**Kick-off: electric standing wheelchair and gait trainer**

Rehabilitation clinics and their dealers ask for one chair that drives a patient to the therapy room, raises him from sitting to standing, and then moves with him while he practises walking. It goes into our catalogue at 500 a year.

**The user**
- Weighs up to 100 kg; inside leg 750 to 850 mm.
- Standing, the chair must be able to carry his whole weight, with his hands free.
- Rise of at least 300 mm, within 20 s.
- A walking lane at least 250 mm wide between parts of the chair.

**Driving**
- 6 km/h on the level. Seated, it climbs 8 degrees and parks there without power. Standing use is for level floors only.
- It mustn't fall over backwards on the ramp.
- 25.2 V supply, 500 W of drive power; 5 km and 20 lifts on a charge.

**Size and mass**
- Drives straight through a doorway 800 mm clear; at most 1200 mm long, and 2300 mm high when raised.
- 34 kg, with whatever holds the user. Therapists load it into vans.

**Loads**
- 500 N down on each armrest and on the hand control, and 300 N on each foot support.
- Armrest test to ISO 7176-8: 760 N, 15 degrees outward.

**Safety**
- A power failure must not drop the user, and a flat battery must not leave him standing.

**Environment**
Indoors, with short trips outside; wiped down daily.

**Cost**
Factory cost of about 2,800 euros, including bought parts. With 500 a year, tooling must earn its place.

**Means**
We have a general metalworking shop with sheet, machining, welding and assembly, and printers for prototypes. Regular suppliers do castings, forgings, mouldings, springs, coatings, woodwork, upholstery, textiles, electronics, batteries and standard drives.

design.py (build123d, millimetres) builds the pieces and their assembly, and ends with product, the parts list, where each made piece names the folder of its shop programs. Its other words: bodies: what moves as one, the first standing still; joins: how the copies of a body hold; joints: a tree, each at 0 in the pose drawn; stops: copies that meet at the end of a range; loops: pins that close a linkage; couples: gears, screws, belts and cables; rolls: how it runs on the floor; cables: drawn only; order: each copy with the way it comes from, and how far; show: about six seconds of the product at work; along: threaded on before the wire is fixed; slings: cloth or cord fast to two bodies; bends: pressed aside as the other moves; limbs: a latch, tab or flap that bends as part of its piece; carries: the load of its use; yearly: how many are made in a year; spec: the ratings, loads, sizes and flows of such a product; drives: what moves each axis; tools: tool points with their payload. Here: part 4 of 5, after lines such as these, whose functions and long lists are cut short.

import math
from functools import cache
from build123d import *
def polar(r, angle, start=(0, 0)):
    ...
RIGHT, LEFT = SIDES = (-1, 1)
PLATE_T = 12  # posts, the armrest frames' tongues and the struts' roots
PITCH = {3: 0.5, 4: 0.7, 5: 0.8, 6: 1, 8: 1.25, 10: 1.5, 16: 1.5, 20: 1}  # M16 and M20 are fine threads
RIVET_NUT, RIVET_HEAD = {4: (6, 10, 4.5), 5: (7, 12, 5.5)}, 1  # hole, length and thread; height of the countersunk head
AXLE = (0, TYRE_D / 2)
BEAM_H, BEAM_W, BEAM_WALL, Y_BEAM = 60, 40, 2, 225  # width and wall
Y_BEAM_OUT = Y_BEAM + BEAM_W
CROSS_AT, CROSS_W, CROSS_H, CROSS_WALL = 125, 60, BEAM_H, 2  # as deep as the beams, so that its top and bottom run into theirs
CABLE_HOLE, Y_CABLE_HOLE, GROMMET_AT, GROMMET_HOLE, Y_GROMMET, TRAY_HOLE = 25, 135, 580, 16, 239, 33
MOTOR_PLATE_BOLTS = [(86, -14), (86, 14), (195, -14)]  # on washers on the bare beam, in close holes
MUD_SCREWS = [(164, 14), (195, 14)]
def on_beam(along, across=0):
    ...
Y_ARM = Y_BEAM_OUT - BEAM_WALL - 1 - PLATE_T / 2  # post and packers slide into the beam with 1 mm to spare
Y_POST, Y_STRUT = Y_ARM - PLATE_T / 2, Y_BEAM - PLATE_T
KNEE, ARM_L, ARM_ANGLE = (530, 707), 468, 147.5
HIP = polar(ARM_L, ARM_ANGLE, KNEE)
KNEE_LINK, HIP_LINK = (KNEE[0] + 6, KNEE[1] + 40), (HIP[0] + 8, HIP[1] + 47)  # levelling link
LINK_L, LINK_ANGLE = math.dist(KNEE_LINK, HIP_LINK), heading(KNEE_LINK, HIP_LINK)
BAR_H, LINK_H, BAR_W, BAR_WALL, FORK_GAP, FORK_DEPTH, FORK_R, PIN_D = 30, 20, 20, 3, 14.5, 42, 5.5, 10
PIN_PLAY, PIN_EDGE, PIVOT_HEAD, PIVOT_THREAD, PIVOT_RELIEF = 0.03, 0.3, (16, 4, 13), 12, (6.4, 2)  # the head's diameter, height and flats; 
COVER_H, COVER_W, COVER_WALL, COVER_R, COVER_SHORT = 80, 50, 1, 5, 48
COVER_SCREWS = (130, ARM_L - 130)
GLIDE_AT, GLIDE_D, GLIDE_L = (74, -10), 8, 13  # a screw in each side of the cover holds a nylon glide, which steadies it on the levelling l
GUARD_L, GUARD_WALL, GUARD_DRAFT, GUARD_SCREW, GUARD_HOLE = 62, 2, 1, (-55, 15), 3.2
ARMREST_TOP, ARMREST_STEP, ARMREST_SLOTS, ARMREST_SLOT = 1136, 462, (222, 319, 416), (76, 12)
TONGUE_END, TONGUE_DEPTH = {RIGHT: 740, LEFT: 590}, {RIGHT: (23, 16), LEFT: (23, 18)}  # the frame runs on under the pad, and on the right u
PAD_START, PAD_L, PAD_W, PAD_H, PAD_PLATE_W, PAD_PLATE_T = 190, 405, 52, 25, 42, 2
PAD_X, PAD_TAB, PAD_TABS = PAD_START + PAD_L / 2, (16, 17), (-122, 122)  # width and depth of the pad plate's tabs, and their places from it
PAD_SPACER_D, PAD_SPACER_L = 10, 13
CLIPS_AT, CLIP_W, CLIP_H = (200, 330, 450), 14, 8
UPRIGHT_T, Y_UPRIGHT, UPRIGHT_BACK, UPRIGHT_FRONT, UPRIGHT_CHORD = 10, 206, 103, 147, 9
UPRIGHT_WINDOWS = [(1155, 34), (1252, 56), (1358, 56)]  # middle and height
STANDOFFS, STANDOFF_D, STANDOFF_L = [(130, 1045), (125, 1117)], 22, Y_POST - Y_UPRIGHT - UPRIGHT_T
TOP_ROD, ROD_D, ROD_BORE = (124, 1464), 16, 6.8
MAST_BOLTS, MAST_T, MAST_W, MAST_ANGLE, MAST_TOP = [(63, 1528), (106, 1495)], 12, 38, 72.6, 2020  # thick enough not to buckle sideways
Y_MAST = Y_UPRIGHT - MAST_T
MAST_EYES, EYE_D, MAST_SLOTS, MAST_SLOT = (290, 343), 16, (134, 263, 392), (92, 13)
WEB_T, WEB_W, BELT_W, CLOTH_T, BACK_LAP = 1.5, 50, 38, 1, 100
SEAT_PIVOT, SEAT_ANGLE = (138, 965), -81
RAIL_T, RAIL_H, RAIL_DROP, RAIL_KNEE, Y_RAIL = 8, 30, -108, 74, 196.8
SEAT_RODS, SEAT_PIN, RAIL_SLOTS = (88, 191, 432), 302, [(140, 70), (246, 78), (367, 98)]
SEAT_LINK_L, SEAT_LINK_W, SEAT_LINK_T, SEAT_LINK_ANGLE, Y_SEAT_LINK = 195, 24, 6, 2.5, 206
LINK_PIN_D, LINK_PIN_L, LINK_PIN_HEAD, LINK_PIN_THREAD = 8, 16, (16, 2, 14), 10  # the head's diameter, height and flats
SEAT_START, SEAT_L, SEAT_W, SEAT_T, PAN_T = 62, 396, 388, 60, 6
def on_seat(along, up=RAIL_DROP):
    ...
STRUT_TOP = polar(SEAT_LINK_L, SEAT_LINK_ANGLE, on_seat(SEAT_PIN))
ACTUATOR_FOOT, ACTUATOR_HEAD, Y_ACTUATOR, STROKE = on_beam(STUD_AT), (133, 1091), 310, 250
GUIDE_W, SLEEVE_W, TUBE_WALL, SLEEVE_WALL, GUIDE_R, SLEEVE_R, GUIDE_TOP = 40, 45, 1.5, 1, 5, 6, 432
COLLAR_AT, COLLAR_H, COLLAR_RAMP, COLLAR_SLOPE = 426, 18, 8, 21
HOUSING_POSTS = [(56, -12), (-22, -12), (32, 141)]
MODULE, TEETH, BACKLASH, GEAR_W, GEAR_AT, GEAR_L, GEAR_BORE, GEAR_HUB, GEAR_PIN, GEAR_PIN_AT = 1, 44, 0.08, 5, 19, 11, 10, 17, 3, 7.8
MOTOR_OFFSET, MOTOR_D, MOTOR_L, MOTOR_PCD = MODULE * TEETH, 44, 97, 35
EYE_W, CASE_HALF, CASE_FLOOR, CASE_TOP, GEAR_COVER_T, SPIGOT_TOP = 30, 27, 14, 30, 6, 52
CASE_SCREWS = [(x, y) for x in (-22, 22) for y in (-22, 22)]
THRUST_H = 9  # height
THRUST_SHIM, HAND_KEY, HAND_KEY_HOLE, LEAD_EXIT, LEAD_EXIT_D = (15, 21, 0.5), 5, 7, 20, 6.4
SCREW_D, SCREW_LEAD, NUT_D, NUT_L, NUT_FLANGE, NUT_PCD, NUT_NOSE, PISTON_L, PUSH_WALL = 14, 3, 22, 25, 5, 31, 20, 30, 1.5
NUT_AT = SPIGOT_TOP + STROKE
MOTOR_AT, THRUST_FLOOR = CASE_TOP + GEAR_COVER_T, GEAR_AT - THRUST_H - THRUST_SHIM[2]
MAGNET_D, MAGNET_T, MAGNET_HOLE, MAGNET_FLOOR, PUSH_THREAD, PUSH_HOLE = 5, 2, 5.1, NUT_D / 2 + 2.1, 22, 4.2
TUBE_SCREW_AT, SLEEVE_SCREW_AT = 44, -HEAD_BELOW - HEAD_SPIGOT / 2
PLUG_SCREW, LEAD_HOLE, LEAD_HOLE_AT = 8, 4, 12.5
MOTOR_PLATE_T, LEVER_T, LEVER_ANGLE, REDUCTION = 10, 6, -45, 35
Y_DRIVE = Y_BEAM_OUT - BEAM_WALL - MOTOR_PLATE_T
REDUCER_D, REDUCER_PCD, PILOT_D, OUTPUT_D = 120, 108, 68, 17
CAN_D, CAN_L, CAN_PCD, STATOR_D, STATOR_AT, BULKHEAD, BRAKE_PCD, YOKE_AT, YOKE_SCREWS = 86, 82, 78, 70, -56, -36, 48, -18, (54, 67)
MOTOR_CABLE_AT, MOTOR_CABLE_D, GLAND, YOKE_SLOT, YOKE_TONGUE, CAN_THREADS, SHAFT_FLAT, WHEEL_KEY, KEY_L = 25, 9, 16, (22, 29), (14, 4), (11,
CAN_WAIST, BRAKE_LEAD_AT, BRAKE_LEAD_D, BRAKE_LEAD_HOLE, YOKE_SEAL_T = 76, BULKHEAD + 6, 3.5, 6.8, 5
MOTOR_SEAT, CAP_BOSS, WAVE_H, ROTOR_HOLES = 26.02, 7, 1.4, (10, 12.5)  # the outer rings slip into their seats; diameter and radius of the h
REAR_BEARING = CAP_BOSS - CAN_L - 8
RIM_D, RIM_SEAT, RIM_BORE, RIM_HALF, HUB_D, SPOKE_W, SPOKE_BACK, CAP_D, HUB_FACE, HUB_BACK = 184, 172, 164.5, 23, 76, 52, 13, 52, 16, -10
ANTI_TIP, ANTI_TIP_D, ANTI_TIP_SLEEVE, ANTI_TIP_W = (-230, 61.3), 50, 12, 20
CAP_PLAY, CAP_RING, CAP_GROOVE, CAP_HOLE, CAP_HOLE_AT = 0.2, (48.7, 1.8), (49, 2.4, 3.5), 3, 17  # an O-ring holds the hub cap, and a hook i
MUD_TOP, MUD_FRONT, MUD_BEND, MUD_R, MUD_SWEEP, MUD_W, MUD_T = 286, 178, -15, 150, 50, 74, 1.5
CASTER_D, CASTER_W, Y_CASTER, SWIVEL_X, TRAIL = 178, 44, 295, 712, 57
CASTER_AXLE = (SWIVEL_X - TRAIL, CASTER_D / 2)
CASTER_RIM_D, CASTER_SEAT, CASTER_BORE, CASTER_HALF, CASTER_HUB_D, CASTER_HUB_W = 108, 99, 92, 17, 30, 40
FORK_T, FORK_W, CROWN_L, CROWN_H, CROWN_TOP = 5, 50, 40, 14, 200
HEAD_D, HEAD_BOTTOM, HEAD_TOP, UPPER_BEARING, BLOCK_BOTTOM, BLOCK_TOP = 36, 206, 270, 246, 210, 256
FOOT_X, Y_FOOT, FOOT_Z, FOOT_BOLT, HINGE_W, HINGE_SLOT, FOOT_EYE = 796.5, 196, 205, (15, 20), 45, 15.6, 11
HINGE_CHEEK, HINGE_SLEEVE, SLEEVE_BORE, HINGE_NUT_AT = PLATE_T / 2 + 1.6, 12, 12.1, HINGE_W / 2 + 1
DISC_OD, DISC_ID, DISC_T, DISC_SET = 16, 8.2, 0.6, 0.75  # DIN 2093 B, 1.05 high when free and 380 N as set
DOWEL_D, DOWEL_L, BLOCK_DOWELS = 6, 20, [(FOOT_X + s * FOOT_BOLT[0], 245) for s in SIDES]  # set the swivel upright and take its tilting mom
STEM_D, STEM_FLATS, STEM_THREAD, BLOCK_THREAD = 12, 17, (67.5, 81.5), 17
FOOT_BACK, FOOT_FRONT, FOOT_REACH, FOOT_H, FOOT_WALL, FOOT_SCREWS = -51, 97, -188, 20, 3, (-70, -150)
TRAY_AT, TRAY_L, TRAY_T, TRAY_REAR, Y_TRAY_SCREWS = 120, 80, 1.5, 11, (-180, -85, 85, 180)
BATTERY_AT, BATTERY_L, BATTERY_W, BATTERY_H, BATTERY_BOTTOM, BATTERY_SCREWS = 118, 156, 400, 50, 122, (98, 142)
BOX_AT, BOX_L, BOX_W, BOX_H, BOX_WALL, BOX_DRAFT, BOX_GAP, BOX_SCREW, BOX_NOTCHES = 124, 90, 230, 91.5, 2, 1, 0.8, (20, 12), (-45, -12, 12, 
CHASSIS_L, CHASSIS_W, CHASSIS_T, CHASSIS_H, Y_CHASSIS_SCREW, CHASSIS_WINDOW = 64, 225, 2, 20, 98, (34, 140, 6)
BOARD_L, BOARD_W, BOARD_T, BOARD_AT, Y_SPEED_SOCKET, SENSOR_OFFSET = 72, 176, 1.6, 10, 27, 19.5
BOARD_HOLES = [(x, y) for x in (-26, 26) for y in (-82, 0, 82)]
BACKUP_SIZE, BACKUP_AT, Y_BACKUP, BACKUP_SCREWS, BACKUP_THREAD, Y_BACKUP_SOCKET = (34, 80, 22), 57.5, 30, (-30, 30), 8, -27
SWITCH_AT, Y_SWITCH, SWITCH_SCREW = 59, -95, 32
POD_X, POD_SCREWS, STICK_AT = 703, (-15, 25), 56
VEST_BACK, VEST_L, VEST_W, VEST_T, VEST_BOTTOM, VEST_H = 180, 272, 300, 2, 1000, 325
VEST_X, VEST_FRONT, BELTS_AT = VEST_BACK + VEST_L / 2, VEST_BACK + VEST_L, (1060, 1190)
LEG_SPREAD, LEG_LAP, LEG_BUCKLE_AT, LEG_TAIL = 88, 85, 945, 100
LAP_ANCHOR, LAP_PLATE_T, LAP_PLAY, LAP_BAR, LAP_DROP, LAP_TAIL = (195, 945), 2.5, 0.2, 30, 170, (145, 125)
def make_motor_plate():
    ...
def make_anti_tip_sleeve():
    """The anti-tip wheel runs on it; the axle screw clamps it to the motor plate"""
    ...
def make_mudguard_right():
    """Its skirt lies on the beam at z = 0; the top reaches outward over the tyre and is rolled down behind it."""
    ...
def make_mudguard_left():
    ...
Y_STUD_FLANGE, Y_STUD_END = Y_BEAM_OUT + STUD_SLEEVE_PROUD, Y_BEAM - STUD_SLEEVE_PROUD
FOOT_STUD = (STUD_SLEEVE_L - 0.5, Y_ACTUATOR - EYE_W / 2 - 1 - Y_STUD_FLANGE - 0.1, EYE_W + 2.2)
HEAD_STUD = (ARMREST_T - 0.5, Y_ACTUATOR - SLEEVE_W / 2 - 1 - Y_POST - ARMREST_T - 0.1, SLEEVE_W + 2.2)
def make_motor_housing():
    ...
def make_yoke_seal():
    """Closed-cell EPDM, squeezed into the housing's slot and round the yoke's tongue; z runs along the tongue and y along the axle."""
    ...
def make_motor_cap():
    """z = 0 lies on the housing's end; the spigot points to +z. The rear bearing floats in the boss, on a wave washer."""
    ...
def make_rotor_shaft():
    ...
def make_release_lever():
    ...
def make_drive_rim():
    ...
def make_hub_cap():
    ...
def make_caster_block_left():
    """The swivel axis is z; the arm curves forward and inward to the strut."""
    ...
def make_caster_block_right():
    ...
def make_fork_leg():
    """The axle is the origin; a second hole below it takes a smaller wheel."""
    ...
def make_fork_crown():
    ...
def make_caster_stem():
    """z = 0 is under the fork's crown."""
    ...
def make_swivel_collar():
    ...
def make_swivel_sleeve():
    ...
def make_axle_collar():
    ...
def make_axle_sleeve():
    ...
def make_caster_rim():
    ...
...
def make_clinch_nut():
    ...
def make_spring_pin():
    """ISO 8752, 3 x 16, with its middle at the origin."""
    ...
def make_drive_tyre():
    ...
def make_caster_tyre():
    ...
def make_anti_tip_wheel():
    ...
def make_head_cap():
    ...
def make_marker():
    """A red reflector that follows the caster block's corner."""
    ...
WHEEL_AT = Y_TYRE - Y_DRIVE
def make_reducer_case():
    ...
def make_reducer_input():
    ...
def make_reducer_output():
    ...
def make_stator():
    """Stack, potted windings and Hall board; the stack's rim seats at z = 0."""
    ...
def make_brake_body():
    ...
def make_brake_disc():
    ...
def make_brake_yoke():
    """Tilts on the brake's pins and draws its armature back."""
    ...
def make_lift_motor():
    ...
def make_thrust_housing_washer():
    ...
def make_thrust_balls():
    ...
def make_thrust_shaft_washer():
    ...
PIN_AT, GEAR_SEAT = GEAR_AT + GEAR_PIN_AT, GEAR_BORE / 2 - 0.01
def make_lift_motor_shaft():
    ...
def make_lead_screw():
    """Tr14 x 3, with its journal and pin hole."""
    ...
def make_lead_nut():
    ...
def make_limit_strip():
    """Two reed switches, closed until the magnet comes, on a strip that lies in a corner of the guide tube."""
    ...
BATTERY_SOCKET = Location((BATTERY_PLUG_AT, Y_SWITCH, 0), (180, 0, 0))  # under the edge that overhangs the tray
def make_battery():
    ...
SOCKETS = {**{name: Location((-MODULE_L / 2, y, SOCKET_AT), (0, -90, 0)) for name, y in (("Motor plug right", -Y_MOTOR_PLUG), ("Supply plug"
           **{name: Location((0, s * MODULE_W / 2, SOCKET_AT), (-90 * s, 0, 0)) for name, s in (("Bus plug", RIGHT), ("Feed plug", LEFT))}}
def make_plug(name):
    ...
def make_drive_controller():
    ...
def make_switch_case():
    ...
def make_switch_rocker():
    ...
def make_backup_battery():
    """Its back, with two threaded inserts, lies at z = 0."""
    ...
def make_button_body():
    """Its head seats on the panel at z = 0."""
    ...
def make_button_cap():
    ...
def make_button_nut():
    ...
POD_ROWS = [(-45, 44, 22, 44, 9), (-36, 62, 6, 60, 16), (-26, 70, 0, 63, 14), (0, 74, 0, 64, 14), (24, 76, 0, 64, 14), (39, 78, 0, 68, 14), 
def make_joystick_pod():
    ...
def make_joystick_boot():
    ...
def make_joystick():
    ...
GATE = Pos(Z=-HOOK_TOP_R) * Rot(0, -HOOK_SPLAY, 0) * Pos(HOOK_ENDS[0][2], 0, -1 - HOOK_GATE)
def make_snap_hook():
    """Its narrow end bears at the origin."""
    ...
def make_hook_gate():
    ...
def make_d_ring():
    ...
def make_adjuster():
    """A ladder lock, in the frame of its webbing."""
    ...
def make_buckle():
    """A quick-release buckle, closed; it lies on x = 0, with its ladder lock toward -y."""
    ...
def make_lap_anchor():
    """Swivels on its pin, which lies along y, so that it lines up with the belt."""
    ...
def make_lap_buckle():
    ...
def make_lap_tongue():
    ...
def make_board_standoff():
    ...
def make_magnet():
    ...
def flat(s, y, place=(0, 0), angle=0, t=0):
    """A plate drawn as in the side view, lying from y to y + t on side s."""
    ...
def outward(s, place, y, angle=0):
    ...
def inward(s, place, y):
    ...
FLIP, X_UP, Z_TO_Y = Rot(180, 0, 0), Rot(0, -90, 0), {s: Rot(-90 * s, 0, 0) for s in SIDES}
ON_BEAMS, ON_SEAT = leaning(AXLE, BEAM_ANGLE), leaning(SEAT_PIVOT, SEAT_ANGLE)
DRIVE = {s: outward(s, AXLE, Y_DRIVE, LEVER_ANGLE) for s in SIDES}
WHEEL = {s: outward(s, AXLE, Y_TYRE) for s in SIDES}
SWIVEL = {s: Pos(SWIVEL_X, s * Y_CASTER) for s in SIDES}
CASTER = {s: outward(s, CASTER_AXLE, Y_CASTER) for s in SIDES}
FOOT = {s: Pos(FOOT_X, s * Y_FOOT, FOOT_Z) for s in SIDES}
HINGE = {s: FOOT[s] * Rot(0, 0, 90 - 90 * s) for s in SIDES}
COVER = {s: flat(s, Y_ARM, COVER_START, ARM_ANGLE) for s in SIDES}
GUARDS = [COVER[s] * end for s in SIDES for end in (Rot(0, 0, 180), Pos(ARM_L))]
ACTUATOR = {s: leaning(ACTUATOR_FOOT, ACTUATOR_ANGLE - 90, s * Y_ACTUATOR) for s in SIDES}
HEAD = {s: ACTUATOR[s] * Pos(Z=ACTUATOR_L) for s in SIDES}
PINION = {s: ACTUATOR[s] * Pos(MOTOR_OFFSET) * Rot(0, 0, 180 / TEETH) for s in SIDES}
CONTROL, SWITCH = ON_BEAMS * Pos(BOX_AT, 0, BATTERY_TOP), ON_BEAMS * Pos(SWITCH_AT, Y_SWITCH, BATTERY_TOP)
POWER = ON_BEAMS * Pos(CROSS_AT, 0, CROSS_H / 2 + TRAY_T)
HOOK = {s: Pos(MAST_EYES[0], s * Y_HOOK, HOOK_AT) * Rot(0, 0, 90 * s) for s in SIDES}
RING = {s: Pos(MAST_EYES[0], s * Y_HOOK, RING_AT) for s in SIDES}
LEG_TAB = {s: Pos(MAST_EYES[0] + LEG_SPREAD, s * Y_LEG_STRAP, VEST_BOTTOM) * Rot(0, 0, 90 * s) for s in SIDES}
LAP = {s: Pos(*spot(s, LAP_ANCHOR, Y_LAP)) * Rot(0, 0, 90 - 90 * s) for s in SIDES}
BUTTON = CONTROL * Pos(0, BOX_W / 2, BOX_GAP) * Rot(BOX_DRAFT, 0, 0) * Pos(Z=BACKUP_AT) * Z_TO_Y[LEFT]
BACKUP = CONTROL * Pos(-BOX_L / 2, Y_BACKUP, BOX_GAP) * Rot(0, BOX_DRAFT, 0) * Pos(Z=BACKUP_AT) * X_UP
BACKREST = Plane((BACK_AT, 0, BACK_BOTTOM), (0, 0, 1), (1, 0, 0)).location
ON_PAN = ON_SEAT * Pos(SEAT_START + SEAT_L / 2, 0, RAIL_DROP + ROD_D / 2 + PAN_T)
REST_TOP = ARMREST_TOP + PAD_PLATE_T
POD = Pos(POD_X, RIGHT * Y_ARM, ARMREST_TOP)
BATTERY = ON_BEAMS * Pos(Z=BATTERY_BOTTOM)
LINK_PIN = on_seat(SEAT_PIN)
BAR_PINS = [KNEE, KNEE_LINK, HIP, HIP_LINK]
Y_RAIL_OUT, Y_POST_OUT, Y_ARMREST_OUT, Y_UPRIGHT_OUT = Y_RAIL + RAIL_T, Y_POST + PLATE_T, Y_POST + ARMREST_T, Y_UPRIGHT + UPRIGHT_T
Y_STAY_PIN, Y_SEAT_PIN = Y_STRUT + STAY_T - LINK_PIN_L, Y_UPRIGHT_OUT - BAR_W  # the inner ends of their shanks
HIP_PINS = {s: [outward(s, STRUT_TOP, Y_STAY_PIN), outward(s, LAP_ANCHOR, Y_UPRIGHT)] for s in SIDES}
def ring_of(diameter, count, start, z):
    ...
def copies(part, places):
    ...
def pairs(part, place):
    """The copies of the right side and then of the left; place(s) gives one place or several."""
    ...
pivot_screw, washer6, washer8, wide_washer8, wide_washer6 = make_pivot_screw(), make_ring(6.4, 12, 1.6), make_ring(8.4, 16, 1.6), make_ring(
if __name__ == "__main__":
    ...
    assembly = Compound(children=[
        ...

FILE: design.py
        *pairs(make_ring(6.4, 18, 1.6), lambda s: [outward(s, ACTUATOR_FOOT, Y_STUD_FLANGE + sum(FOOT_STUD[1:])), outward(s, ACTUATOR_HEAD, Y_ARMREST_OUT + sum(HEAD_STUD[1:]))]),  # Eye washer
        *pairs(make_button_screw(6, 12), lambda s: [outward(s, ACTUATOR_FOOT, Y_STUD_FLANGE + sum(FOOT_STUD[1:]) + 1.6), outward(s, ACTUATOR_HEAD, Y_ARMREST_OUT + sum(HEAD_STUD[1:]) + 1.6)]),  # Eye screw
        *pairs(make_grommet(GROMMET_HOLE, 12, 21), lambda s: ON_BEAMS * Pos(GROMMET_AT, s * Y_GROMMET, -BEAM_H / 2)),  # Grommet
        flat(RIGHT, Y_BEAM_OUT) * make_mudguard_right(),  # Mudguard right-1
        flat(LEFT, Y_BEAM_OUT) * make_mudguard_left(),  # Mudguard left-1
        *pairs(make_motor_plate(), lambda s: flat(s, Y_DRIVE, AXLE, 0, MOTOR_PLATE_T)),  # Motor plate
        *pairs(washer8, lambda s: [outward(s, on_beam(*b), Y_BEAM_OUT) for b in MOTOR_PLATE_BOLTS]),  # Motor plate washer
        *pairs(make_button_screw(8, 16), lambda s: [outward(s, on_beam(*b), Y_BEAM_OUT + 1.6) for b in MOTOR_PLATE_BOLTS]),  # Motor plate screw

        *pairs(washer6, lambda s: [outward(s, on_beam(*b), Y_BEAM_OUT + MUD_T) for b in MUD_SCREWS]),  # Mudguard washer
        *pairs(make_button_screw(6, 16), lambda s: [outward(s, on_beam(*b), Y_BEAM_OUT + MUD_T + 1.6) for b in MUD_SCREWS]),  # Mudguard screw

        *pairs(make_motor_housing(), DRIVE.get),  # Motor housing
        *pairs(make_cap_screw(4, 20), lambda s: [DRIVE[s] * p for p in ring_of(CAN_PCD, 4, 45, MOTOR_PLATE_T)]),  # Motor screw
        *pairs(make_motor_cap(), lambda s: DRIVE[s] * Pos(Z=-CAN_L)),  # Motor cap
        *pairs(make_cable_gland(), lambda s: DRIVE[s] * Pos(-MOTOR_CABLE_AT, 0, -CAN_L - 4) * FLIP * Rot(0, 0, 30)),  # Cable gland
        *pairs(make_cap_screw(3, 10), lambda s: [DRIVE[s] * p * FLIP for p in ring_of(CAN_PCD, 4, 45, -CAN_L - 4)]),  # Motor cap screw
        *pairs(make_stator(), lambda s: DRIVE[s] * Pos(Z=STATOR_AT)),  # Stator
        *pairs(make_ring(40, 49.8, 12), lambda s: DRIVE[s] * Pos(Z=STATOR_AT - 11)),  # Rotor
        *pairs(make_rotor_shaft(), DRIVE.get),  # Rotor shaft
        *pairs(make_inner_ring(6000), lambda s: [DRIVE[s] * Pos(Z=z) for z in (BULKHEAD - 12, REAR_BEARING)]),  # Motor bearing inner
        *pairs(make_outer_ring(6000), lambda s: [DRIVE[s] * Pos(Z=z) for z in (BULKHEAD - 12, REAR_BEARING)]),  # Motor bearing outer
        *pairs(make_wave_washer(), lambda s: DRIVE[s] * Pos(Z=REAR_BEARING - WAVE_H)),  # Wave washer
        *pairs(make_brake_body(), lambda s: DRIVE[s] * Pos(Z=BULKHEAD)),  # Brake
        *pairs(make_brake_disc(), lambda s: DRIVE[s] * Pos(Z=BULKHEAD)),  # Brake disc
        *pairs(make_brake_yoke(), lambda s: DRIVE[s] * Pos(Z=YOKE_AT)),  # Brake yoke
        *pairs(make_yoke_seal(), lambda s: DRIVE[s] * Plane.YZ.offset(PILOT_D / 2 + 0.2).location),  # Yoke seal
        *pairs(make_ring(BRAKE_LEAD_D + 0.1, BRAKE_LEAD_HOLE + 0.4, 7), lambda s: DRIVE[s] * Pos(0.5 - PILOT_D / 2, 0, BRAKE_LEAD_AT) * X_UP),  # Lead sleeve
        *pairs(make_cap_screw(3, 35), lambda s: [DRIVE[s] * p for p in ring_of(BRAKE_PCD, 3, 60, BULKHEAD + 29)]),  # Brake screw
        *pairs(make_release_lever(), lambda s: flat(s, Y_DRIVE + YOKE_AT - 2 - LEVER_T, AXLE, 0, LEVER_T)),  # Release lever
        *pairs(make_button_screw(4, 10), lambda s: [DRIVE[s] * Pos(x, 0, YOKE_AT - 2 - LEVER_T) * FLIP for x in YOKE_SCREWS]),  # Lever screw
        *pairs(make_reducer_case(), DRIVE.get),  # Reducer
        *pairs(make_reducer_input(), DRIVE.get),  # Reducer sun
        *pairs(make_reducer_output(), lambda s: outward(s, AXLE, Y_DRIVE)),  # Reducer carrier
        *pairs(make_cap_screw(5, 16), lambda s: [DRIVE[s] * p for p in ring_of(REDUCER_PCD, 6, 0, MOTOR_PLATE_T + 5)]),  # Reducer screw
        *pairs(make_key(5, KEY_L), lambda s: WHEEL[s] * Pos(OUTPUT_D / 2 - 3, 0, HUB_BACK + 13)),  # Wheel key
        *pairs(make_drive_rim(), WHEEL.get),  # Drive rim
        *pairs(make_drive_tyre(), WHEEL.get),  # Drive tyre
        *pairs(wide_washer6, lambda s: WHEEL[s] * Pos(Z=HUB_FACE)),  # Wheel washer
        *pairs(make_button_screw(6, 16), lambda s: WHEEL[s] * Pos(Z=HUB_FACE + 2)),  # Wheel screw
        *pairs(make_hub_cap(), lambda s: WHEEL[s] * Pos(Z=HUB_FACE)),  # Hub cap
        *pairs(make_o_ring(*CAP_RING), lambda s: WHEEL[s] * Pos(Z=HUB_FACE + CAP_GROOVE[2])),  # Cap ring
        *pairs(make_anti_tip_wheel(), lambda s: inward(s, ANTI_TIP, Y_DRIVE)),  # Anti-tip wheel
        *pairs(make_anti_tip_sleeve(), lambda s: inward(s, ANTI_TIP, Y_DRIVE)),  # Anti-tip sleeve
        *pairs(washer8, lambda s: inward(s, ANTI_TIP, Y_DRIVE - ANTI_TIP_W)),  # Anti-tip washer
        *pairs(make_button_screw(8, 35), lambda s: inward(s, ANTI_TIP, Y_DRIVE - ANTI_TIP_W - 1.6)),  # Anti-tip axle

        SWIVEL[RIGHT] * make_caster_block_right(),  # Caster block right-1
        SWIVEL[LEFT] * make_caster_block_left(),  # Caster block left-1
        *pairs(make_dowel(), lambda s: [outward(s, p, Y_BEAM - DOWEL_L / 2) for p in BLOCK_DOWELS]),  # Block dowel
        *pairs(make_marker(), lambda s: SWIVEL[s] * Pos(Z=(BLOCK_BOTTOM + BLOCK_TOP) / 2) * Rot(90 - 90 * s, 0, 0)),  # Marker
        *pairs(make_head_cap(), lambda s: SWIVEL[s] * Pos(Z=HEAD_TOP)),  # Head cap
        *pairs(make_inner_ring(6001), lambda s: [SWIVEL[s] * Pos(Z=z) for z in (HEAD_BOTTOM, UPPER_BEARING)]),  # Swivel bearing inner
        *pairs(make_outer_ring(6001), lambda s: [SWIVEL[s] * Pos(Z=z) for z in (HEAD_BOTTOM, UPPER_BEARING)]),  # Swivel bearing outer
        *pairs(make_swivel_sleeve(), lambda s: SWIVEL[s] * Pos(Z=HEAD_BOTTOM + 8)),  # Swivel sleeve
        *pairs(make_swivel_collar(), lambda s: SWIVEL[s] * Pos(Z=CROWN_TOP)),  # Swivel collar
        *pairs(make_caster_stem(), lambda s: SWIVEL[s] * Pos(Z=CROWN_TOP - CROWN_H)),  # Caster stem
        *pairs(make_lock_nut(10), lambda s: SWIVEL[s] * Pos(Z=UPPER_BEARING + 8)),  # Stem nut
        *pairs(make_fork_crown(), lambda s: SWIVEL[s] * Pos(Z=CROWN_TOP - CROWN_H)),  # Fork crown
        *pairs(make_fork_leg(), lambda s: [flat(s, y, CASTER_AXLE, 0, FORK_T) for y in (Y_CASTER - FORK_W / 2 - FORK_T, Y_CASTER + FORK_W / 2)]),  # Fork leg
        *pairs(make_caster_rim(), CASTER.get),  # Caster rim
        *pairs(make_caster_tyre(), CASTER.get),  # Caster tyre
        *pairs(make_inner_ring(608), lambda s: [CASTER[s] * Pos(Z=z) for z in (-CASTER_HUB_W / 2, CASTER_HUB_W / 2 - 7)]),  # Hub bearing inner
        *pairs(make_outer_ring(608), lambda s: [CASTER[s] * Pos(Z=z) for z in (-CASTER_HUB_W / 2, CASTER_HUB_W / 2 - 7)]),  # Hub bearing outer
        *pairs(make_axle_sleeve(), lambda s: CASTER[s] * Pos(Z=7 - CASTER_HUB_W / 2)),  # Axle sleeve
        *pairs(make_axle_collar(), lambda s: [CASTER[s] * Pos(Z=z) for z in (-FORK_W / 2, CASTER_HUB_W / 2)]),  # Axle collar
        *pairs(make_button_screw(8, 70), lambda s: CASTER[s] * Pos(Z=FORK_W / 2 + FORK_T)),  # Caster axle
        *pairs(make_lock_nut(8), lambda s: CASTER[s] * Pos(Z=-FORK_W / 2 - FORK_T) * FLIP),  # Axle nut
        *pairs(make_foot_hinge(), HINGE.get),  # Foot hinge
        *pairs(make_button_screw(8, 55), lambda s: [HINGE[s] * Pos(k * FOOT_BOLT[0], -FOOT_EYE, FOOT_BOLT[1]) * Z_TO_Y[-1] for k in SIDES]),  # Block screw
        *pairs(make_foot_arm(), lambda s: HINGE[s] * Plane.YZ.offset(-PLATE_T / 2).location),  # Foot arm
        *pairs(make_ring(8.4, 16, 1.6), lambda s: [FOOT[s] * Rot(0, 90 * k, 0) * Pos(Z=PLATE_T / 2) for k in SIDES]),  # Friction washer
        *pairs(make_hinge_sleeve(), lambda s: HINGE[s] * X_UP * Pos(Z=HINGE_CHEEK)),  # Hinge sleeve
        *pairs(make_disc_spring(), lambda s: [HINGE[s] * X_UP * Pos(Z=HINGE_NUT_AT + DISC_SET) * turn for turn in (FLIP, Pos())]),  # Hinge spring
        *pairs(make_button_screw(8, 60), lambda s: HINGE[s] * Rot(0, 90, 0) * Pos(Z=HINGE_W / 2)),  # Hinge screw
        *pairs(make_lock_nut(8), lambda s: HINGE[s] * X_UP * Pos(Z=HINGE_NUT_AT + 2 * DISC_SET)),  # Hinge nut
        FOOT[RIGHT] * make_footplate_right(),  # Footplate right-1
        FOOT[LEFT] * make_footplate_left(),  # Footplate left-1
        *pairs(make_button_screw(5, 12), lambda s: [FOOT[s] * Pos(0, s * y, FOOT_EYE + FOOT_WALL) for y in FOOT_SCREWS]),  # Footplate screw

        *pairs(make_lift_bar(), lambda s: flat(s, Y_ARM, KNEE, ARM_ANGLE)),  # Lift bar
        *pairs(make_levelling_link(), lambda s: flat(s, Y_ARM, KNEE_LINK, LINK_ANGLE)),  # Levelling link
        *pairs(make_bush(10, 7, 18), lambda s: [place for p in BAR_PINS for place in (outward(s, p, Y_POST_OUT), inward(s, p, Y_POST))]),  # Pivot bush
        *pairs(pivot_screw, lambda s: [outward(s, p, Y_ARM - BAR_W / 2) for p in BAR_PINS]),  # Pivot screw
        *pairs(washer8, lambda s: [inward(s, p, Y_ARM - BAR_W / 2) for p in BAR_PINS]),  # Pivot washer
        *pairs(make_lock_nut(8), lambda s: [inward(s, p, Y_ARM - BAR_W / 2 - 1.6) for p in BAR_PINS]),  # Pivot nut
        *pairs(make_arm_cover(), COVER.get),  # Arm cover
        *pairs(make_rivet_nut(4), lambda s: [COVER[s] * Pos(x, COVER_H / 2 - COVER_WALL) * Z_TO_Y[1] for x in COVER_SCREWS]),  # Cover nut
        *pairs(make_button_screw(4, 12), lambda s: [COVER[s] * Pos(x, COVER_H / 2) * Z_TO_Y[1] for x in COVER_SCREWS]),  # Cover screw
        *pairs(make_ring(4, GLIDE_D, GLIDE_L), lambda s: [COVER[s] * Pos(*GLIDE_AT) * turn * Pos(Z=COVER_W / 2 - COVER_WALL - GLIDE_L) for turn in (Pos(), FLIP)]),  # Cover glide
        *pairs(make_button_screw(4, 8), lambda s: [COVER[s] * Pos(*GLIDE_AT) * turn * Pos(Z=COVER_W / 2) for turn in (Pos(), FLIP)]),  # Glide screw
        *copies(make_pivot_guard(), GUARDS),  # Pivot guard
        *copies(make_tapping_screw(9.5), [g * Pos(GUARD_SCREW[0], COVER_H / 2 + GUARD_WALL + 0.25, k * GUARD_SCREW[1]) * Z_TO_Y[1] for g in GUARDS for k in SIDES]),  # Guard screw

        *pairs(make_gear_case(), ACTUATOR.get),  # Gear case
        *pairs(make_gear_cover(), ACTUATOR.get),  # Gear cover
        *pairs(make_cap_screw(4, 20), lambda s: [ACTUATOR[s] * Pos(x, y, MOTOR_AT) for x, y in CASE_SCREWS]),  # Case screw
        *pairs(make_bush(12, 12, 20), lambda s: [eye * Z_TO_Y[k] * Pos(Z=w / 2) for eye, w in ((ACTUATOR[s], EYE_W), (HEAD[s], SLEEVE_W)) for k in SIDES]),  # Eye bush
        *pairs(make_lift_motor(), lambda s: ACTUATOR[s] * Pos(MOTOR_OFFSET, 0, MOTOR_AT)),  # Lift motor
        *pairs(make_lift_motor_shaft(), PINION.get),  # Lift motor shaft
        *pairs(make_sunk_screw(4, 12), lambda s: [ACTUATOR[s] * Pos(MOTOR_OFFSET) * p * FLIP for p in ring_of(MOTOR_PCD, 4, 45, CASE_TOP)]),  # Lift motor screw
        *pairs(make_spur_gear(), lambda s: [shaft * Pos(Z=GEAR_AT) for shaft in (ACTUATOR[s], PINION[s])]),  # Spur gear
        *pairs(make_spring_pin(), lambda s: [shaft * Pos(Z=PIN_AT) * Z_TO_Y[1] for shaft in (ACTUATOR[s], PINION[s])]),  # Gear pin
        *pairs(make_ring(*THRUST_SHIM), lambda s: ACTUATOR[s] * Pos(Z=THRUST_FLOOR)),  # Thrust shim
        *pairs(make_thrust_housing_washer(), lambda s: ACTUATOR[s] * Pos(Z=GEAR_AT - THRUST_H)),  # Thrust housing washer
        *pairs(make_thrust_balls(), lambda s: ACTUATOR[s] * Pos(Z=GEAR_AT - THRUST_H)),  # Thrust balls
        *pairs(make_thrust_shaft_washer(), lambda s: ACTUATOR[s] * Pos(Z=GEAR_AT - THRUST_H)),  # Thrust shaft washer
        *pairs(make_inner_ring(6000), lambda s: ACTUATOR[s] * Pos(Z=CASE_TOP)),  # Screw bearing inner
        *pairs(make_outer_ring(6000), lambda s: ACTUATOR[s] * Pos(Z=CASE_TOP)),  # Screw bearing outer
        *pairs(make_lead_screw(), ACTUATOR.get),  # Lead screw
        *pairs(make_screw_guide(), lambda s: ACTUATOR[s] * Pos(Z=NUT_AT + NUT_L)),  # Screw guide
        *pairs(make_cap_screw(6, 16), lambda s: ACTUATOR[s] * Pos(Z=NUT_AT + NUT_L + 8)),  # Guide screw
        *pairs(make_lead_nut(), lambda s: ACTUATOR[s] * Pos(Z=NUT_AT)),  # Lead nut
        *pairs(make_sunk_screw(4, 16), lambda s: [ACTUATOR[s] * p * FLIP for p in ring_of(NUT_PCD, 2, 45, NUT_AT)]),  # Nut screw
        *pairs(make_piston(), lambda s: ACTUATOR[s] * Pos(Z=NUT_AT + NUT_FLANGE)),  # Piston
        *pairs(make_magnet(), lambda s: ACTUATOR[s] * Plane((*polar(MAGNET_FLOOR - MAGNET_T - 0.05, 135), NUT_AT + NUT_FLANGE + PISTON_L / 2), z_dir=(-1, 1, 0)).location),  # Limit magnet
        *pairs(make_push_rod(), lambda s: ACTUATOR[s] * Pos(Z=NUT_AT + NUT_FLANGE)),  # Push rod
        *pairs(make_guide_tube(), lambda s: ACTUATOR[s] * X_UP),  # Guide tube
        *pairs(make_limit_strip(), ACTUATOR.get),  # Limit switches
        *pairs(make_button_screw(4, 8), lambda s: [ACTUATOR[s] * Pos(0, k * GUIDE_W / 2, TUBE_SCREW_AT) * Z_TO_Y[k] for k in SIDES]),  # Tube screw
        *pairs(make_rod_guide(), lambda s: ACTUATOR[s] * Pos(Z=GUIDE_TOP)),  # Rod guide
        *pairs(make_sunk_screw(3, 8), lambda s: [ACTUATOR[s] * Pos(0, k * GUIDE_W / 2, GUIDE_TOP - PLUG_SCREW) * Z_TO_Y[k] for k in SIDES]),  # Rod guide screw
        *pairs(make_actuator_head(), HEAD.get),  # Actuator head
        *pairs(make_outer_tube(), lambda s: HEAD[s] * X_UP),  # Outer tube
        *pairs(make_button_screw(4, 16), lambda s: [HEAD[s] * Pos(k * SLEEVE_W / 2, 0, SLEEVE_SCREW_AT) * Rot(0, 90 * k, 0) for k in SIDES]),  # Head screw
        *pairs(make_tube_collar(), lambda s: ACTUATOR[s] * Pos(Z=COLLAR_AT)),  # Tube collar
        *pairs(make_housing_front(), lambda s: ACTUATOR[s] * Z_TO_Y[-1]),  # Housing front
        *pairs(make_housing_back(), lambda s: ACTUATOR[s] * Z_TO_Y[-1]),  # Housing back
        *pairs(make_tapping_screw(13), lambda s: [ACTUATOR[s] * Pos(x, 3, z) * Z_TO_Y[1] for x, z in HOUSING_POSTS]),  # Housing screw

        flat(RIGHT, Y_POST, HIP) * make_armrest_frame_right(),  # Armrest frame right-1
        flat(LEFT, Y_POST, HIP) * make_armrest_frame_left(),  # Armrest frame left-1
        *pairs(make_upright(), lambda s: flat(s, Y_UPRIGHT, SEAT_PIVOT, 0, UPRIGHT_T)),  # Upright
        *pairs(make_standoff(), lambda s: [outward(s, p, Y_UPRIGHT_OUT) for p in STANDOFFS]),  # Standoff
        *pairs(make_cap_screw(8, 80), lambda s: [outward(s, p, Y_ARMREST_OUT) for p in STANDOFFS]),  # Frame screw
        *copies(make_back_rod(), [Pos(x, 0, z) * Rot(0, 0, 90) for x, z in STANDOFFS]),  # Back rod
        outward(LEFT, TOP_ROD, 0) * make_top_rod(),  # Top rod-1
        *pairs(make_top_rod_end(), lambda s: outward(s, TOP_ROD, Y_UPRIGHT)),  # Top rod end
        *pairs(make_button_screw(8, 25), lambda s: outward(s, TOP_ROD, Y_UPRIGHT_OUT)),  # Top rod screw
        *pairs(make_overhead_arm(), lambda s: flat(s, Y_MAST, MAST_BOLTS[0], 0, MAST_T)),  # Overhead arm
        *pairs(make_button_screw(8, 35), lambda s: [outward(s, p, Y_UPRIGHT_OUT) for p in MAST_BOLTS]),  # Overhead screw
        *pairs(washer8, lambda s: [inward(s, p, Y_MAST) for p in MAST_BOLTS]),  # Overhead washer
        *pairs(make_lock_nut(8), lambda s: [inward(s, p, Y_MAST - 1.6) for p in MAST_BOLTS]),  # Overhead nut
        *pairs(make_pad_plate(), lambda s: Pos(PAD_X, s * Y_ARM, ARMREST_TOP) * Rot(0, 0, 90 + 90 * s)),  # Pad plate
        *copies(make_cable_clip(), [Pos(x, RIGHT * (Y_ARMREST_OUT + CLIP_W / 2), ARMREST_TOP - CLIP_H / 2) for x in CLIPS_AT]),  # Cable clip
        *pairs(make_pad_spacer(), lambda s: [inward(s, p, Y_POST) for p in ARMREST_SCREWS]),  # Pad spacer
        *pairs(make_button_screw(4, 25), lambda s: [inward(s, p, Y_POST - PAD_SPACER_L - PAD_PLATE_T) for p in ARMREST_SCREWS]),  # Armrest screw
        *pairs(make_armrest_pad(), lambda s: Pos(PAD_X, s * Y_ARM, REST_TOP)),  # Armrest pad
        POD * make_joystick_pod(),  # Joystick pod-1
        POD * Pos(Z=POD_ROWS[3][3]) * make_joystick_boot(),  # Joystick boot-1
        POD * Pos(Z=STICK_AT) * make_joystick(),  # Joystick-1
        *copies(make_button_screw(5, 25), [POD * Pos(x, 0, -TONGUE_DEPTH[RIGHT][1]) * FLIP for x in POD_SCREWS]),  # Pod screw
        *copies(make_back_strap(), [Pos(Z=z) for z, _ in UPRIGHT_WINDOWS[1:]]),  # Back strap
        BACKREST * make_back_panel(),  # Back panel-1
        BACKREST * make_back_cushion(),  # Back cushion-1
        BACKREST * make_back_cover(),  # Back cover-1

        flat(RIGHT, Y_RAIL, SEAT_PIVOT, SEAT_ANGLE) * make_seat_rail_right(),  # Seat rail right-1
        flat(LEFT, Y_RAIL, SEAT_PIVOT, SEAT_ANGLE) * make_seat_rail_left(),  # Seat rail left-1
        *copies(make_seat_rod(), [ON_SEAT * Pos(x, 0, RAIL_DROP) * Rot(0, 0, 90) for x in SEAT_RODS]),  # Seat rod
        *pairs(make_sunk_screw(8, 25), lambda s: [outward(s, on_seat(x), Y_RAIL_OUT) for x in SEAT_RODS]),  # Rail screw
        ON_SEAT * Pos(Z=RAIL_DROP + ROD_D / 2) * make_seat_pan(),  # Seat pan-1
        *copies(make_sunk_screw(5, 20), [ON_SEAT * Pos(x, y, RAIL_DROP + ROD_D / 2 + PAN_T) for x, y in PAN_SCREWS]),  # Pan screw
        ON_PAN * make_seat_cushion(),  # Seat cushion-1
        ON_PAN * make_seat_cover(),  # Seat cover-1
        *pairs(make_bush(10, 9, 18), lambda s: outward(s, SEAT_PIVOT, Y_RAIL_OUT)),  # Seat bush
        *pairs(make_ring(10.1, 16, 0.5), lambda s: outward(s, SEAT_PIVOT, Y_SEAT_PIN)),  # Seat shim
        *pairs(pivot_screw, lambda s: outward(s, SEAT_PIVOT, Y_SEAT_PIN)),  # Seat hinge screw
        *pairs(washer8, lambda s: inward(s, SEAT_PIVOT, Y_SEAT_PIN)),  # Seat hinge washer
        *pairs(make_lock_nut(8), lambda s: inward(s, SEAT_PIVOT, Y_SEAT_PIN - 1.6)),  # Seat hinge nut
        *pairs(make_seat_link(), lambda s: flat(s, Y_SEAT_LINK, LINK_PIN, SEAT_LINK_ANGLE, SEAT_LINK_T)),  # Seat link
        *pairs(make_bush(8, 5.5, 15), lambda s: [outward(s, STRUT_TOP, Y_SEAT_LINK + SEAT_LINK_T), inward(s, LINK_PIN, Y_SEAT_LINK)]),  # Link bush
        *pairs(make_ring(8.1, 14, 0.5), lambda s: [outward(s, STRUT_TOP, Y_STAY_PIN), inward(s, LINK_PIN, Y_RAIL + 16)]),  # Link shim
        *pairs(make_link_pin(), HIP_PINS.get),  # Link pin
        *pairs(make_ring(5.3, 15, 1.2), lambda s: [pin * Pos(Z=LINK_PIN_L) for pin in HIP_PINS[s]]),  # Link pin washer
        *pairs(make_button_screw(5, 10), lambda s: [pin * Pos(Z=LINK_PIN_L + 1.2) for pin in HIP_PINS[s]]),  # Link pin screw
        *pairs(make_shoulder_screw(8, 16), lambda s: outward(s, LINK_PIN, Y_RAIL)),  # Rail pivot screw
        *pairs(washer6, lambda s: inward(s, LINK_PIN, Y_RAIL)),  # Link washer
        *pairs(make_lock_nut(6), lambda s: inward(s, LINK_PIN, Y_RAIL - 1.6)),  # Link nut
        *pairs(make_lap_anchor(), LAP.get),  # Lap anchor
        *pairs(make_lap_strap(), LAP.get),  # Lap strap
        LAP[RIGHT] * LAP_START * Pos(LAP_DROP) * make_lap_buckle(),  # Lap buckle right-1
        LAP[LEFT] * LAP_START * Pos(LAP_DROP) * make_lap_tongue(),  # Lap buckle left-1

        ON_BEAMS * Pos(TRAY_AT, 0, CROSS_H / 2) * make_battery_tray(),  # Battery tray-1
        POWER * make_drive_controller(),  # Drive controller-1
        POWER * SOCKETS["Motor plug right"] * make_plug("Motor plug right"),  # Motor plug right-1
        POWER * SOCKETS["Supply plug"] * make_plug("Supply plug"),  # Supply plug-1
        POWER * SOCKETS["Motor plug left"] * make_plug("Motor plug left"),  # Motor plug left-1
        POWER * SOCKETS["Bus plug"] * make_plug("Bus plug"),  # Bus plug-1
        POWER * SOCKETS["Feed plug"] * make_plug("Feed plug"),  # Feed plug-1
        BATTERY * BATTERY_SOCKET * make_plug("Battery plug"),  # Battery plug-1
        *copies(make_button_screw(5, 16), [POWER * Pos(0, y) for y in Y_TRAY_SCREWS[::3]]),  # Tray screw
        *copies(make_button_screw(5, 20), [POWER * Pos(0, y, 4) for y in Y_TRAY_SCREWS[1:3]]),  # Controller screw
        BATTERY * make_battery(),  # Battery-1
        *pairs(make_button_screw(5, 10), lambda s: [outward(s, on_beam(x, BATTERY_BOTTOM + 10), TRAY_HALF) for x in BATTERY_SCREWS]),  # Battery screw
        CONTROL * make_control_chassis(),  # Control chassis-1
        *copies(make_button_screw(5, 10), [CONTROL * Pos(0, s * Y_CHASSIS_SCREW, CHASSIS_T) for s in SIDES]),  # Chassis screw
        *copies(make_board_standoff(), [CONTROL * Pos(x, y) for x, y in BOARD_HOLES]),  # Board standoff

        CONTROL * Pos(Z=BOARD_AT) * make_lift_board(),  # Lift board-1
        *copies(make_button_screw(3, 6), [CONTROL * Pos(x, y, BOARD_AT + BOARD_T) for x, y in BOARD_HOLES]),  # Board screw
        CONTROL * Pos(Z=BOX_GAP) * make_control_box(),  # Control box-1
        *pairs(make_clinch_nut(), lambda s: [CONTROL * Pos(k * BOX_SCREW[0], s * (CHASSIS_W / 2 - CHASSIS_T), BOX_SCREW[1]) * Z_TO_Y[-s] for k in SIDES]),  # Box nut
        *pairs(make_ring(4.3, 12, 1), lambda s: [CONTROL * Pos(k * BOX_SCREW[0], s * (BOX_W / 2 - 0.1), BOX_SCREW[1]) * Z_TO_Y[s] for k in SIDES]),  # Box washer
        *pairs(make_button_screw(4, 8), lambda s: [CONTROL * Pos(k * BOX_SCREW[0], s * (BOX_W / 2 + 0.9), BOX_SCREW[1]) * Z_TO_Y[s] for k in SIDES]),  # Box screw
        BACKUP * Pos(Z=-BOX_WALL) * make_backup_battery(),  # Backup battery-1
        *copies(make_button_screw(4, 8), [BACKUP * Pos(0, y) for y in BACKUP_SCREWS]),  # Backup screw
        BUTTON * make_button_body(),  # Lowering button-1
        BUTTON * make_button_cap(),  # Lowering button cap-1
        BUTTON * make_button_nut(),  # Lowering button nut-1
        SWITCH * make_switch_case(),  # Main switch-1
        SWITCH * make_switch_rocker(),  # Main switch rocker-1
        *copies(make_button_screw(5, 10), [SWITCH * Pos(0, s * SWITCH_SCREW, 2.5) for s in SIDES]),  # Switch screw

        *pairs(make_snap_hook(), HOOK.get),  # Snap hook
        *pairs(make_hook_gate(), lambda s: HOOK[s] * GATE),  # Hook gate
        *pairs(make_d_ring(), RING.get),  # D-ring
        RING[RIGHT] * make_hanging_strap_right(),  # Hanging strap right-1
        RING[LEFT] * make_hanging_strap_left(),  # Hanging strap left-1
        *pairs(make_adjuster(), lambda s: RING[s] * sided(ADJUSTER, s)),  # Strap adjuster
        RING[RIGHT] * make_rear_strap_right(),  # Rear strap right-1
        RING[LEFT] * make_rear_strap_left(),  # Rear strap left-1
        Pos(VEST_X, 0, VEST_BOTTOM) * make_vest(),  # Vest-1
        Pos(VEST_X, 0, BELTS_AT[0]) * make_waist_belt(),  # Waist belt-1
        Pos(VEST_X, 0, BELTS_AT[1]) * make_chest_belt(),  # Chest belt-1
        *copies(make_buckle(), [Pos(VEST_FRONT, 0, z) for z in BELTS_AT]),  # Belt buckle
        Pos(MAST_EYES[0], 0, VEST_BOTTOM) * make_leg_strap_right(),  # Leg strap right-1
        Pos(MAST_EYES[0], 0, VEST_BOTTOM) * make_leg_strap_left(),  # Leg strap left-1
        *pairs(make_leg_strap_pad(), lambda s: Pos(MAST_EYES[0], 0, VEST_BOTTOM) * Rot(0, 0, 90 - 90 * s)),  # Leg strap pad
        *pairs(make_leg_tab(), LEG_TAB.get),  # Leg tab
        *pairs(make_buckle(), lambda s: LEG_TAB[s] * Pos(-WEB_T / 2, 0, LEG_BUCKLE_AT - VEST_BOTTOM) * Rot(90, 0, 0)),  # Leg buckle
    ])


# ---------------------------------------------------------------- product

AL, SHEET_AL, SILVER, GREY, BLACK = "aluminium 6061-T6", "aluminium 5052-H32", "#d9dadc aluminium", "#9a9da2 paint", "#1b1b1d plastic"
NAME = {RIGHT: "right", LEFT: "left"}


def made(material, finish, *names, **more):
    return {n: {"folder": n.lower().replace(" ", "_").replace("-", "_"), "material": material, "finish": finish, **more} for n in names}


def standard(size, *names):
    return {n: {"bought": size} for n in names}


def bought(what, material, finish, grams, **more):
    return {"bought": what, "material": material, "finish": finish, "grams": grams, **more}


def thread(d, start, end, male=False):
    return {"male": male, "d": d, "pitch": PITCH[d], "from": list(start), "to": list(end)}


def shoulder(d, length, grams):
    return bought(f"shoulder screw {d} x {length}, M{SHOULDER[d][0]}, ISO 7379, 12.9, zinc flake coated to ISO 10683", "alloy steel 12.9", "zinc steel", grams, threads=[thread(SHOULDER[d][0], (0, 0, 0), (0, 0, -SHOULDER[d][1]), True)])


def bush(d, length, flange, grams):
    return bought(f"flanged composite bush {d} x {d + 2} x {length}, flange {flange}", "mild steel strip with sintered bronze and PTFE lining", "tin-plated steel", grams)


def rivet_nut(d, grams):
    _, length, threaded = RIVET_NUT[d]
    return bought(f"blind rivet nut M{d}, countersunk head, knurled, steel", "mild steel", "zinc steel", grams, threads=[thread(d, (0, 0, threaded - length), (0, 0, -length))])


WHEEL_MOTOR = "frameless brushless motor 70 x 10, bore 40, 24 V 250 W, 0.53 N m at 4500 rpm, Hall sensors"
BRAKE = "spring-applied brake 1 N m, 24 V, bore 8, 56 x 29, with latching hand release and its microswitch"
REDUCER = "two-stage planetary reducer 35:1, 45 N m, keyed 17 mm wheel shaft in its own bearings and lip seal"
LIFT_MOTOR = "planetary gear motor 44 mm, 24 V 80 W, 300 rpm, 2.6 N m, cross-drilled shaft with a hex socket, Hall encoder, plug-in lead"
LEAD_SCREW = "rolled lead screw Tr14 x 3 with machined ends and bronze flange nut with M20 x 1 nose"
THRUST_BEARING = "thrust ball bearing 51100, 10 x 24 x 9"
CARABINER = "screw-gate carabiner 110 x 8, 12 kN"
POD_UNIT = "wheelchair joystick module 24 V with power, speed, horn and lift keys, plug-in leads, and a charger socket that bars driving"
BUTTON_UNIT = "panel push button 16 mm, momentary, flush, 3 A"
SWITCH_UNIT = "main switch 24 V 40 A with indicator and thermal circuit breaker, in a surface case"

# The rims are heat-treated to T6 after casting; "foam" is polyurethane, "fabric" is polyester webbing, spacer mesh and PU-coated cloth, and the tyres' "rubber" is polyurethane
pieces = {
    **made(AL, SILVER, "Cross tube", "Beam right", "Beam left", "Gusset", "Stud sleeve", "Post", "Packer", "Cross strut right", "Cross strut left", "Motor plate", "Motor housing", "Motor cap", "Release lever",
           "Hub cap", "Caster block right", "Caster block left", "Swivel sleeve", "Swivel collar", "Fork crown", "Fork leg", "Axle sleeve", "Axle collar", "Foot hinge", "Hinge sleeve", "Foot arm",
           "Lift bar", "Levelling link", "Gear case", "Gear cover", "Push rod", "Armrest frame right", "Armrest frame left", "Upright", "Standoff", "Back rod", "Pad spacer", "Seat rail right", "Seat rail left", "Seat rod", "Seat link"),
    **made(AL, "#b9bbbf aluminium", "Overhead arm"),
    **made("aluminium 6063-T6", GREY, "Arm cover"),
    **made("aluminium 6063-T6", "#a4a7ab aluminium", "Guide tube", "Outer tube"),
    **made(AL, "#2a2a2c paint", "Actuator head", "Top rod", "Top rod end"),
    **made(SHEET_AL, "#151515 paint", "Mudguard right", "Mudguard left"),
    **made(SHEET_AL, SILVER, "Battery tray", "Control chassis", "Pad plate"),
    **made("aluminium A356", SILVER, "Drive rim", "Caster rim"),
    **made("alloy steel 42CrMo4", "zinc steel", "Foot stud", "Head stud", "Link pin"),
    **made("alloy steel 42CrMo4", "zinc steel", "Pivot screw", "Seat hinge screw", folder="pivot_screw", threads=[thread(8, (0, 0, -PIVOT_RELIEF[1]), (0, 0, -PIVOT_THREAD), True)]),
    **made("steel C45", "zinc steel", "Anti-tip sleeve"),
    **made("alloy steel 42CrMo4", "zinc steel", "Caster stem", threads=[thread(10, (0, 0, STEM_THREAD[0]), (0, 0, STEM_THREAD[1]), True)]),
    **made("steel C45", "blackened steel", "Rotor shaft", "Spur gear"),
    **made("acetal (POM)", "white plastic", "Piston", "Rod guide"),
    **made("phosphor bronze", "bronze", "Screw guide"),
    **made("PA6-GF30", "#28282a plastic", "Footplate right", "Footplate left"),
    **made("ABS", BLACK, "Pivot guard", "Housing front", "Housing back", "Tube collar"),
    **made("ABS V0", "#2c2c2e plastic", "Control box"),
    **made("foam", "#18181a foam", "Armrest pad", "Back cushion", "Seat cushion", "Yoke seal"),
    **made("foam", "#c4c6c9 foam", "Beam plug"),
    **made("plywood", "#202020 paint", "Seat pan"),
    **made("fabric", "#1e1e20 fabric", "Seat cover", "Back cover", "Back panel", "Back strap", "Hanging strap right", "Hanging strap left", "Rear strap right", "Rear strap left",
           "Waist belt", "Chest belt", "Leg strap right", "Leg strap left", "Leg tab", "Lap strap"),
    **made("fabric", "#74767b fabric", "Vest"),
    **made("FR4", "green", "Lift board"),
    **standard("ISO7380 M8x50", "Strut screw"), **standard("ISO7380 M8x16", "Stud screw", "Motor plate screw"), **standard("ISO7380 M8x70", "Caster axle"), **standard("ISO7380 M8x55", "Block screw"),
    **standard("ISO7380 M8x60", "Hinge screw"), **standard("ISO7380 M5x25", "Pod screw"), **standard("ISO2338 6x20", "Block dowel"), **standard("ORING 48.7x1.8", "Cap ring"),
    **standard("ISO7380 M8x25", "Top rod screw"), **standard("ISO7380 M8x35", "Overhead screw", "Anti-tip axle"), **standard("ISO7380 M6x12", "Eye screw"), **standard("ISO7380 M6x16", "Wheel screw", "Mudguard screw"),
    **standard("ISO7380 M5x12", "Footplate screw"), **standard("ISO7380 M5x16", "Tray screw"), **standard("ISO7380 M5x20", "Controller screw"), **standard("ISO7380 M4x25", "Armrest screw"),
    **standard("ISO7380 M5x10", "Battery screw", "Chassis screw", "Switch screw", "Link pin screw"),
    **standard("ISO7380 M4x8", "Tube screw", "Box screw", "Glide screw", "Backup screw"), **standard("ISO7380 M4x10", "Lever screw"), **standard("ISO7380 M4x12", "Cover screw"), **standard("ISO7380 M4x16", "Head screw"),
    **standard("ISO7380 M3x6", "Board screw"), **standard("CLINCH M4", "Box nut"), **standard("GLAND M16", "Cable gland"), **standard("ISO7089 M6", "Link washer", "Mudguard washer"),
    **standard("ISO4762 M4x20", "Motor screw", "Case screw"), **standard("ISO4762 M3x10", "Motor cap screw"), **standard("ISO4762 M3x35", "Brake screw"), **standard("ISO4762 M5x16", "Reducer screw"),
    **standard("ISO4762 M6x16", "Guide screw"), **standard("ISO4762 M8x80", "Frame screw"), **standard("ISO10642 M3x8", "Rod guide screw"),
    **standard("ISO10642 M4x12", "Lift motor screw"), **standard("ISO10642 M4x16", "Nut screw"), **standard("ISO10642 M5x20", "Pan screw"), **standard("ISO10642 M8x25", "Rail screw"),
    **standard("TAPPING 2.9x9.5", "Guard screw"), **standard("TAPPING 2.9x13", "Housing screw"),
    **standard("ISO7040 M10", "Stem nut"), **standard("ISO7040 M8", "Axle nut", "Hinge nut", "Pivot nut", "Overhead nut", "Seat hinge nut"), **standard("ISO7040 M6", "Link nut"),
    **standard("ISO7089 M8", "Strut washer", "Overhead washer", "Seat hinge washer", "Pivot washer", "Motor plate washer", "Anti-tip washer"),
    **standard("NYLON M8", "Friction washer"), **standard("STANDOFF M3x10", "Board standoff"), **standard("MAGNET 5x2", "Limit magnet"),
    **standard("BEARING 6000", "Motor bearing inner", "Motor bearing outer", "Screw bearing inner", "Screw bearing outer"),
    **standard("BEARING 6001", "Swivel bearing inner", "Swivel bearing outer"), **standard("BEARING 608", "Hub bearing inner", "Hub bearing outer"),
    "Stud washer": bought("large washer ISO 7093 M8", "mild steel", "zinc steel", 6.2),
    "Eye washer": bought("large washer ISO 7093 M6", "mild steel", "zinc steel", 2.8),
    "Link pin washer": bought("large washer ISO 7093 M5", "mild steel", "zinc steel", 1.4),
    "Box washer": bought("large washer ISO 7093 M4", "mild steel", "zinc steel", 0.8),
    "Wheel washer": bought("washer DIN 440 M6", "mild steel", "zinc steel", 5.4),
    "Seat shim": bought("PTFE washer 10 x 16 x 0.5", "PTFE", "white plastic", 0.2),
    "Link shim": bought("PTFE washer 8 x 14 x 0.5", "PTFE", "white plastic", 0.2),
    "Rail pivot screw": shoulder(8, 16, 13.2),
    "Pivot bush": bush(10, 7, 18, 2.9), "Seat bush": bush(10, 9, 18, 3.4), "Link bush": bush(8, 5.5, 15, 2), "Eye bush": bush(12, 12, 20, 5),
    "Wheel key": bought("parallel key DIN 6885 A 5 x 5 x 22", "steel C45", "steel", 4.1),
    **dict.fromkeys(("Gear pin", "Packer pin"), bought("slotted spring pin ISO 8752 3 x 16, heavy duty, 6.32 kN", "spring steel", "oiled spring steel", 0.528, flexible=True)),
    "Hinge spring": bought("disc spring DIN 2093 B, 16 x 8.2 x 0.6, 410 N", "spring steel 51CrV4", "blackened steel", 0.7, flexible=True),
    "Wave washer": bought("wave spring washer for bearing 6000, 25.6 x 21.4 x 0.3, 40 N", "spring steel", "bright steel", 0.365, flexible=True),
    "Thrust shim": bought("shim ring 15 x 21 x 0.5, steel, DIN 988", "steel", "steel", 0.67),
    "Lead sleeve": bought("rubber cable sleeve for a 3.5 mm lead", "rubber", "black rubber", 0.25),
    "Cover glide": bought("nylon spacer 8 x 13, threaded M4", "PA6", "white plastic", 0.6, threads=[thread(4, (0, 0, 0), (0, 0, GLIDE_L))]),
    "Tray nut": rivet_nut(5, 1.8), "Cover nut": rivet_nut(4, 1.2),
    "Grommet": bought("rubber grommet for a 16 mm hole, 16 x 12, 2 mm panel", "rubber", "black rubber", 1.44, flexible=True),
    "Duct grommet": bought("rubber grommet for a 25 mm hole, 25 x 19, 2 mm panel", "rubber", "black rubber", 2.99, flexible=True),
    "Cable clip": bought("self-adhesive clip for two 5 mm cables", "PA6", BLACK, 0.7),
    "Stator": bought(WHEEL_MOTOR, "laminated silicon steel and potted copper", "copper", 195),
    "Rotor": bought(WHEEL_MOTOR, "steel ring with neodymium magnets", "nickel", 65),
    "Brake": bought(BRAKE, "steel", "blackened steel", 300),
    "Brake disc": bought(BRAKE, "steel", "steel", 30),
    "Brake yoke": bought(BRAKE, "steel", "zinc steel", 32, threads=[thread(4, (x, 0, -2), (x, 0, 2)) for x in YOKE_SCREWS]),
    "Reducer": bought(REDUCER, "aluminium and steel", "#a9abae aluminium", 680),
    "Reducer sun": bought(REDUCER, "steel", "steel", 40),
    "Reducer carrier": bought(REDUCER, "steel", "steel", 330, threads=[thread(6, (0, 0, WHEEL_AT + HUB_FACE - 0.5), (0, 0, WHEEL_AT + HUB_FACE - 16.5))]),
    "Drive tyre": bought("solid PU foam tyre 10 x 2.125 inch", "rubber", "black rubber", 560),
    "Caster tyre": bought("solid PU foam tyre 7 x 1.75 inch", "rubber", "black rubber", 270),
    "Anti-tip wheel": bought("anti-tip wheel 50 x 20, bore 12", "PA6", BLACK, 33),
    "Head cap": bought("round dust plug 36 / 28", "rubber", "black rubber", 5),
    "Marker": bought("self-adhesive red marker reflector 80 x 26", "PVC", "#d8201e plastic", 5),
    "Lift motor": bought(LIFT_MOTOR, "steel", "zinc steel", 500, threads=[thread(4, (*p, 0), (*p, 8)) for k in range(4) for p in [polar(MOTOR_PCD / 2, 45 + 90 * k)]]),
    "Lift motor shaft": bought(LIFT_MOTOR, "steel", "steel", 17),
    "Thrust housing washer": bought(THRUST_BEARING, "bearing steel 100Cr6", "ground steel", 7.4),
    "Thrust balls": bought(THRUST_BEARING, "bearing steel 100Cr6 balls in a pressed steel cage", "bright steel", 5.0),
    "Thrust shaft washer": bought(THRUST_BEARING, "bearing steel 100Cr6", "ground steel", 7.6),
    "Lead screw": bought(LEAD_SCREW, "steel C45", "steel", 290, threads=[thread(6, (0, 0, NUT_AT + NUT_L), (0, 0, NUT_AT + NUT_L - 12))]),
    "Lead nut": bought(LEAD_SCREW, "bronze", "bronze", 54, threads=[thread(NUT_NOSE, (0, 0, NUT_FLANGE), (0, 0, NUT_L), True)]),
    "Limit switches": bought("limit switch strip with two normally closed reed switches, 250 mm apart", "PBT", "green plastic", 10),
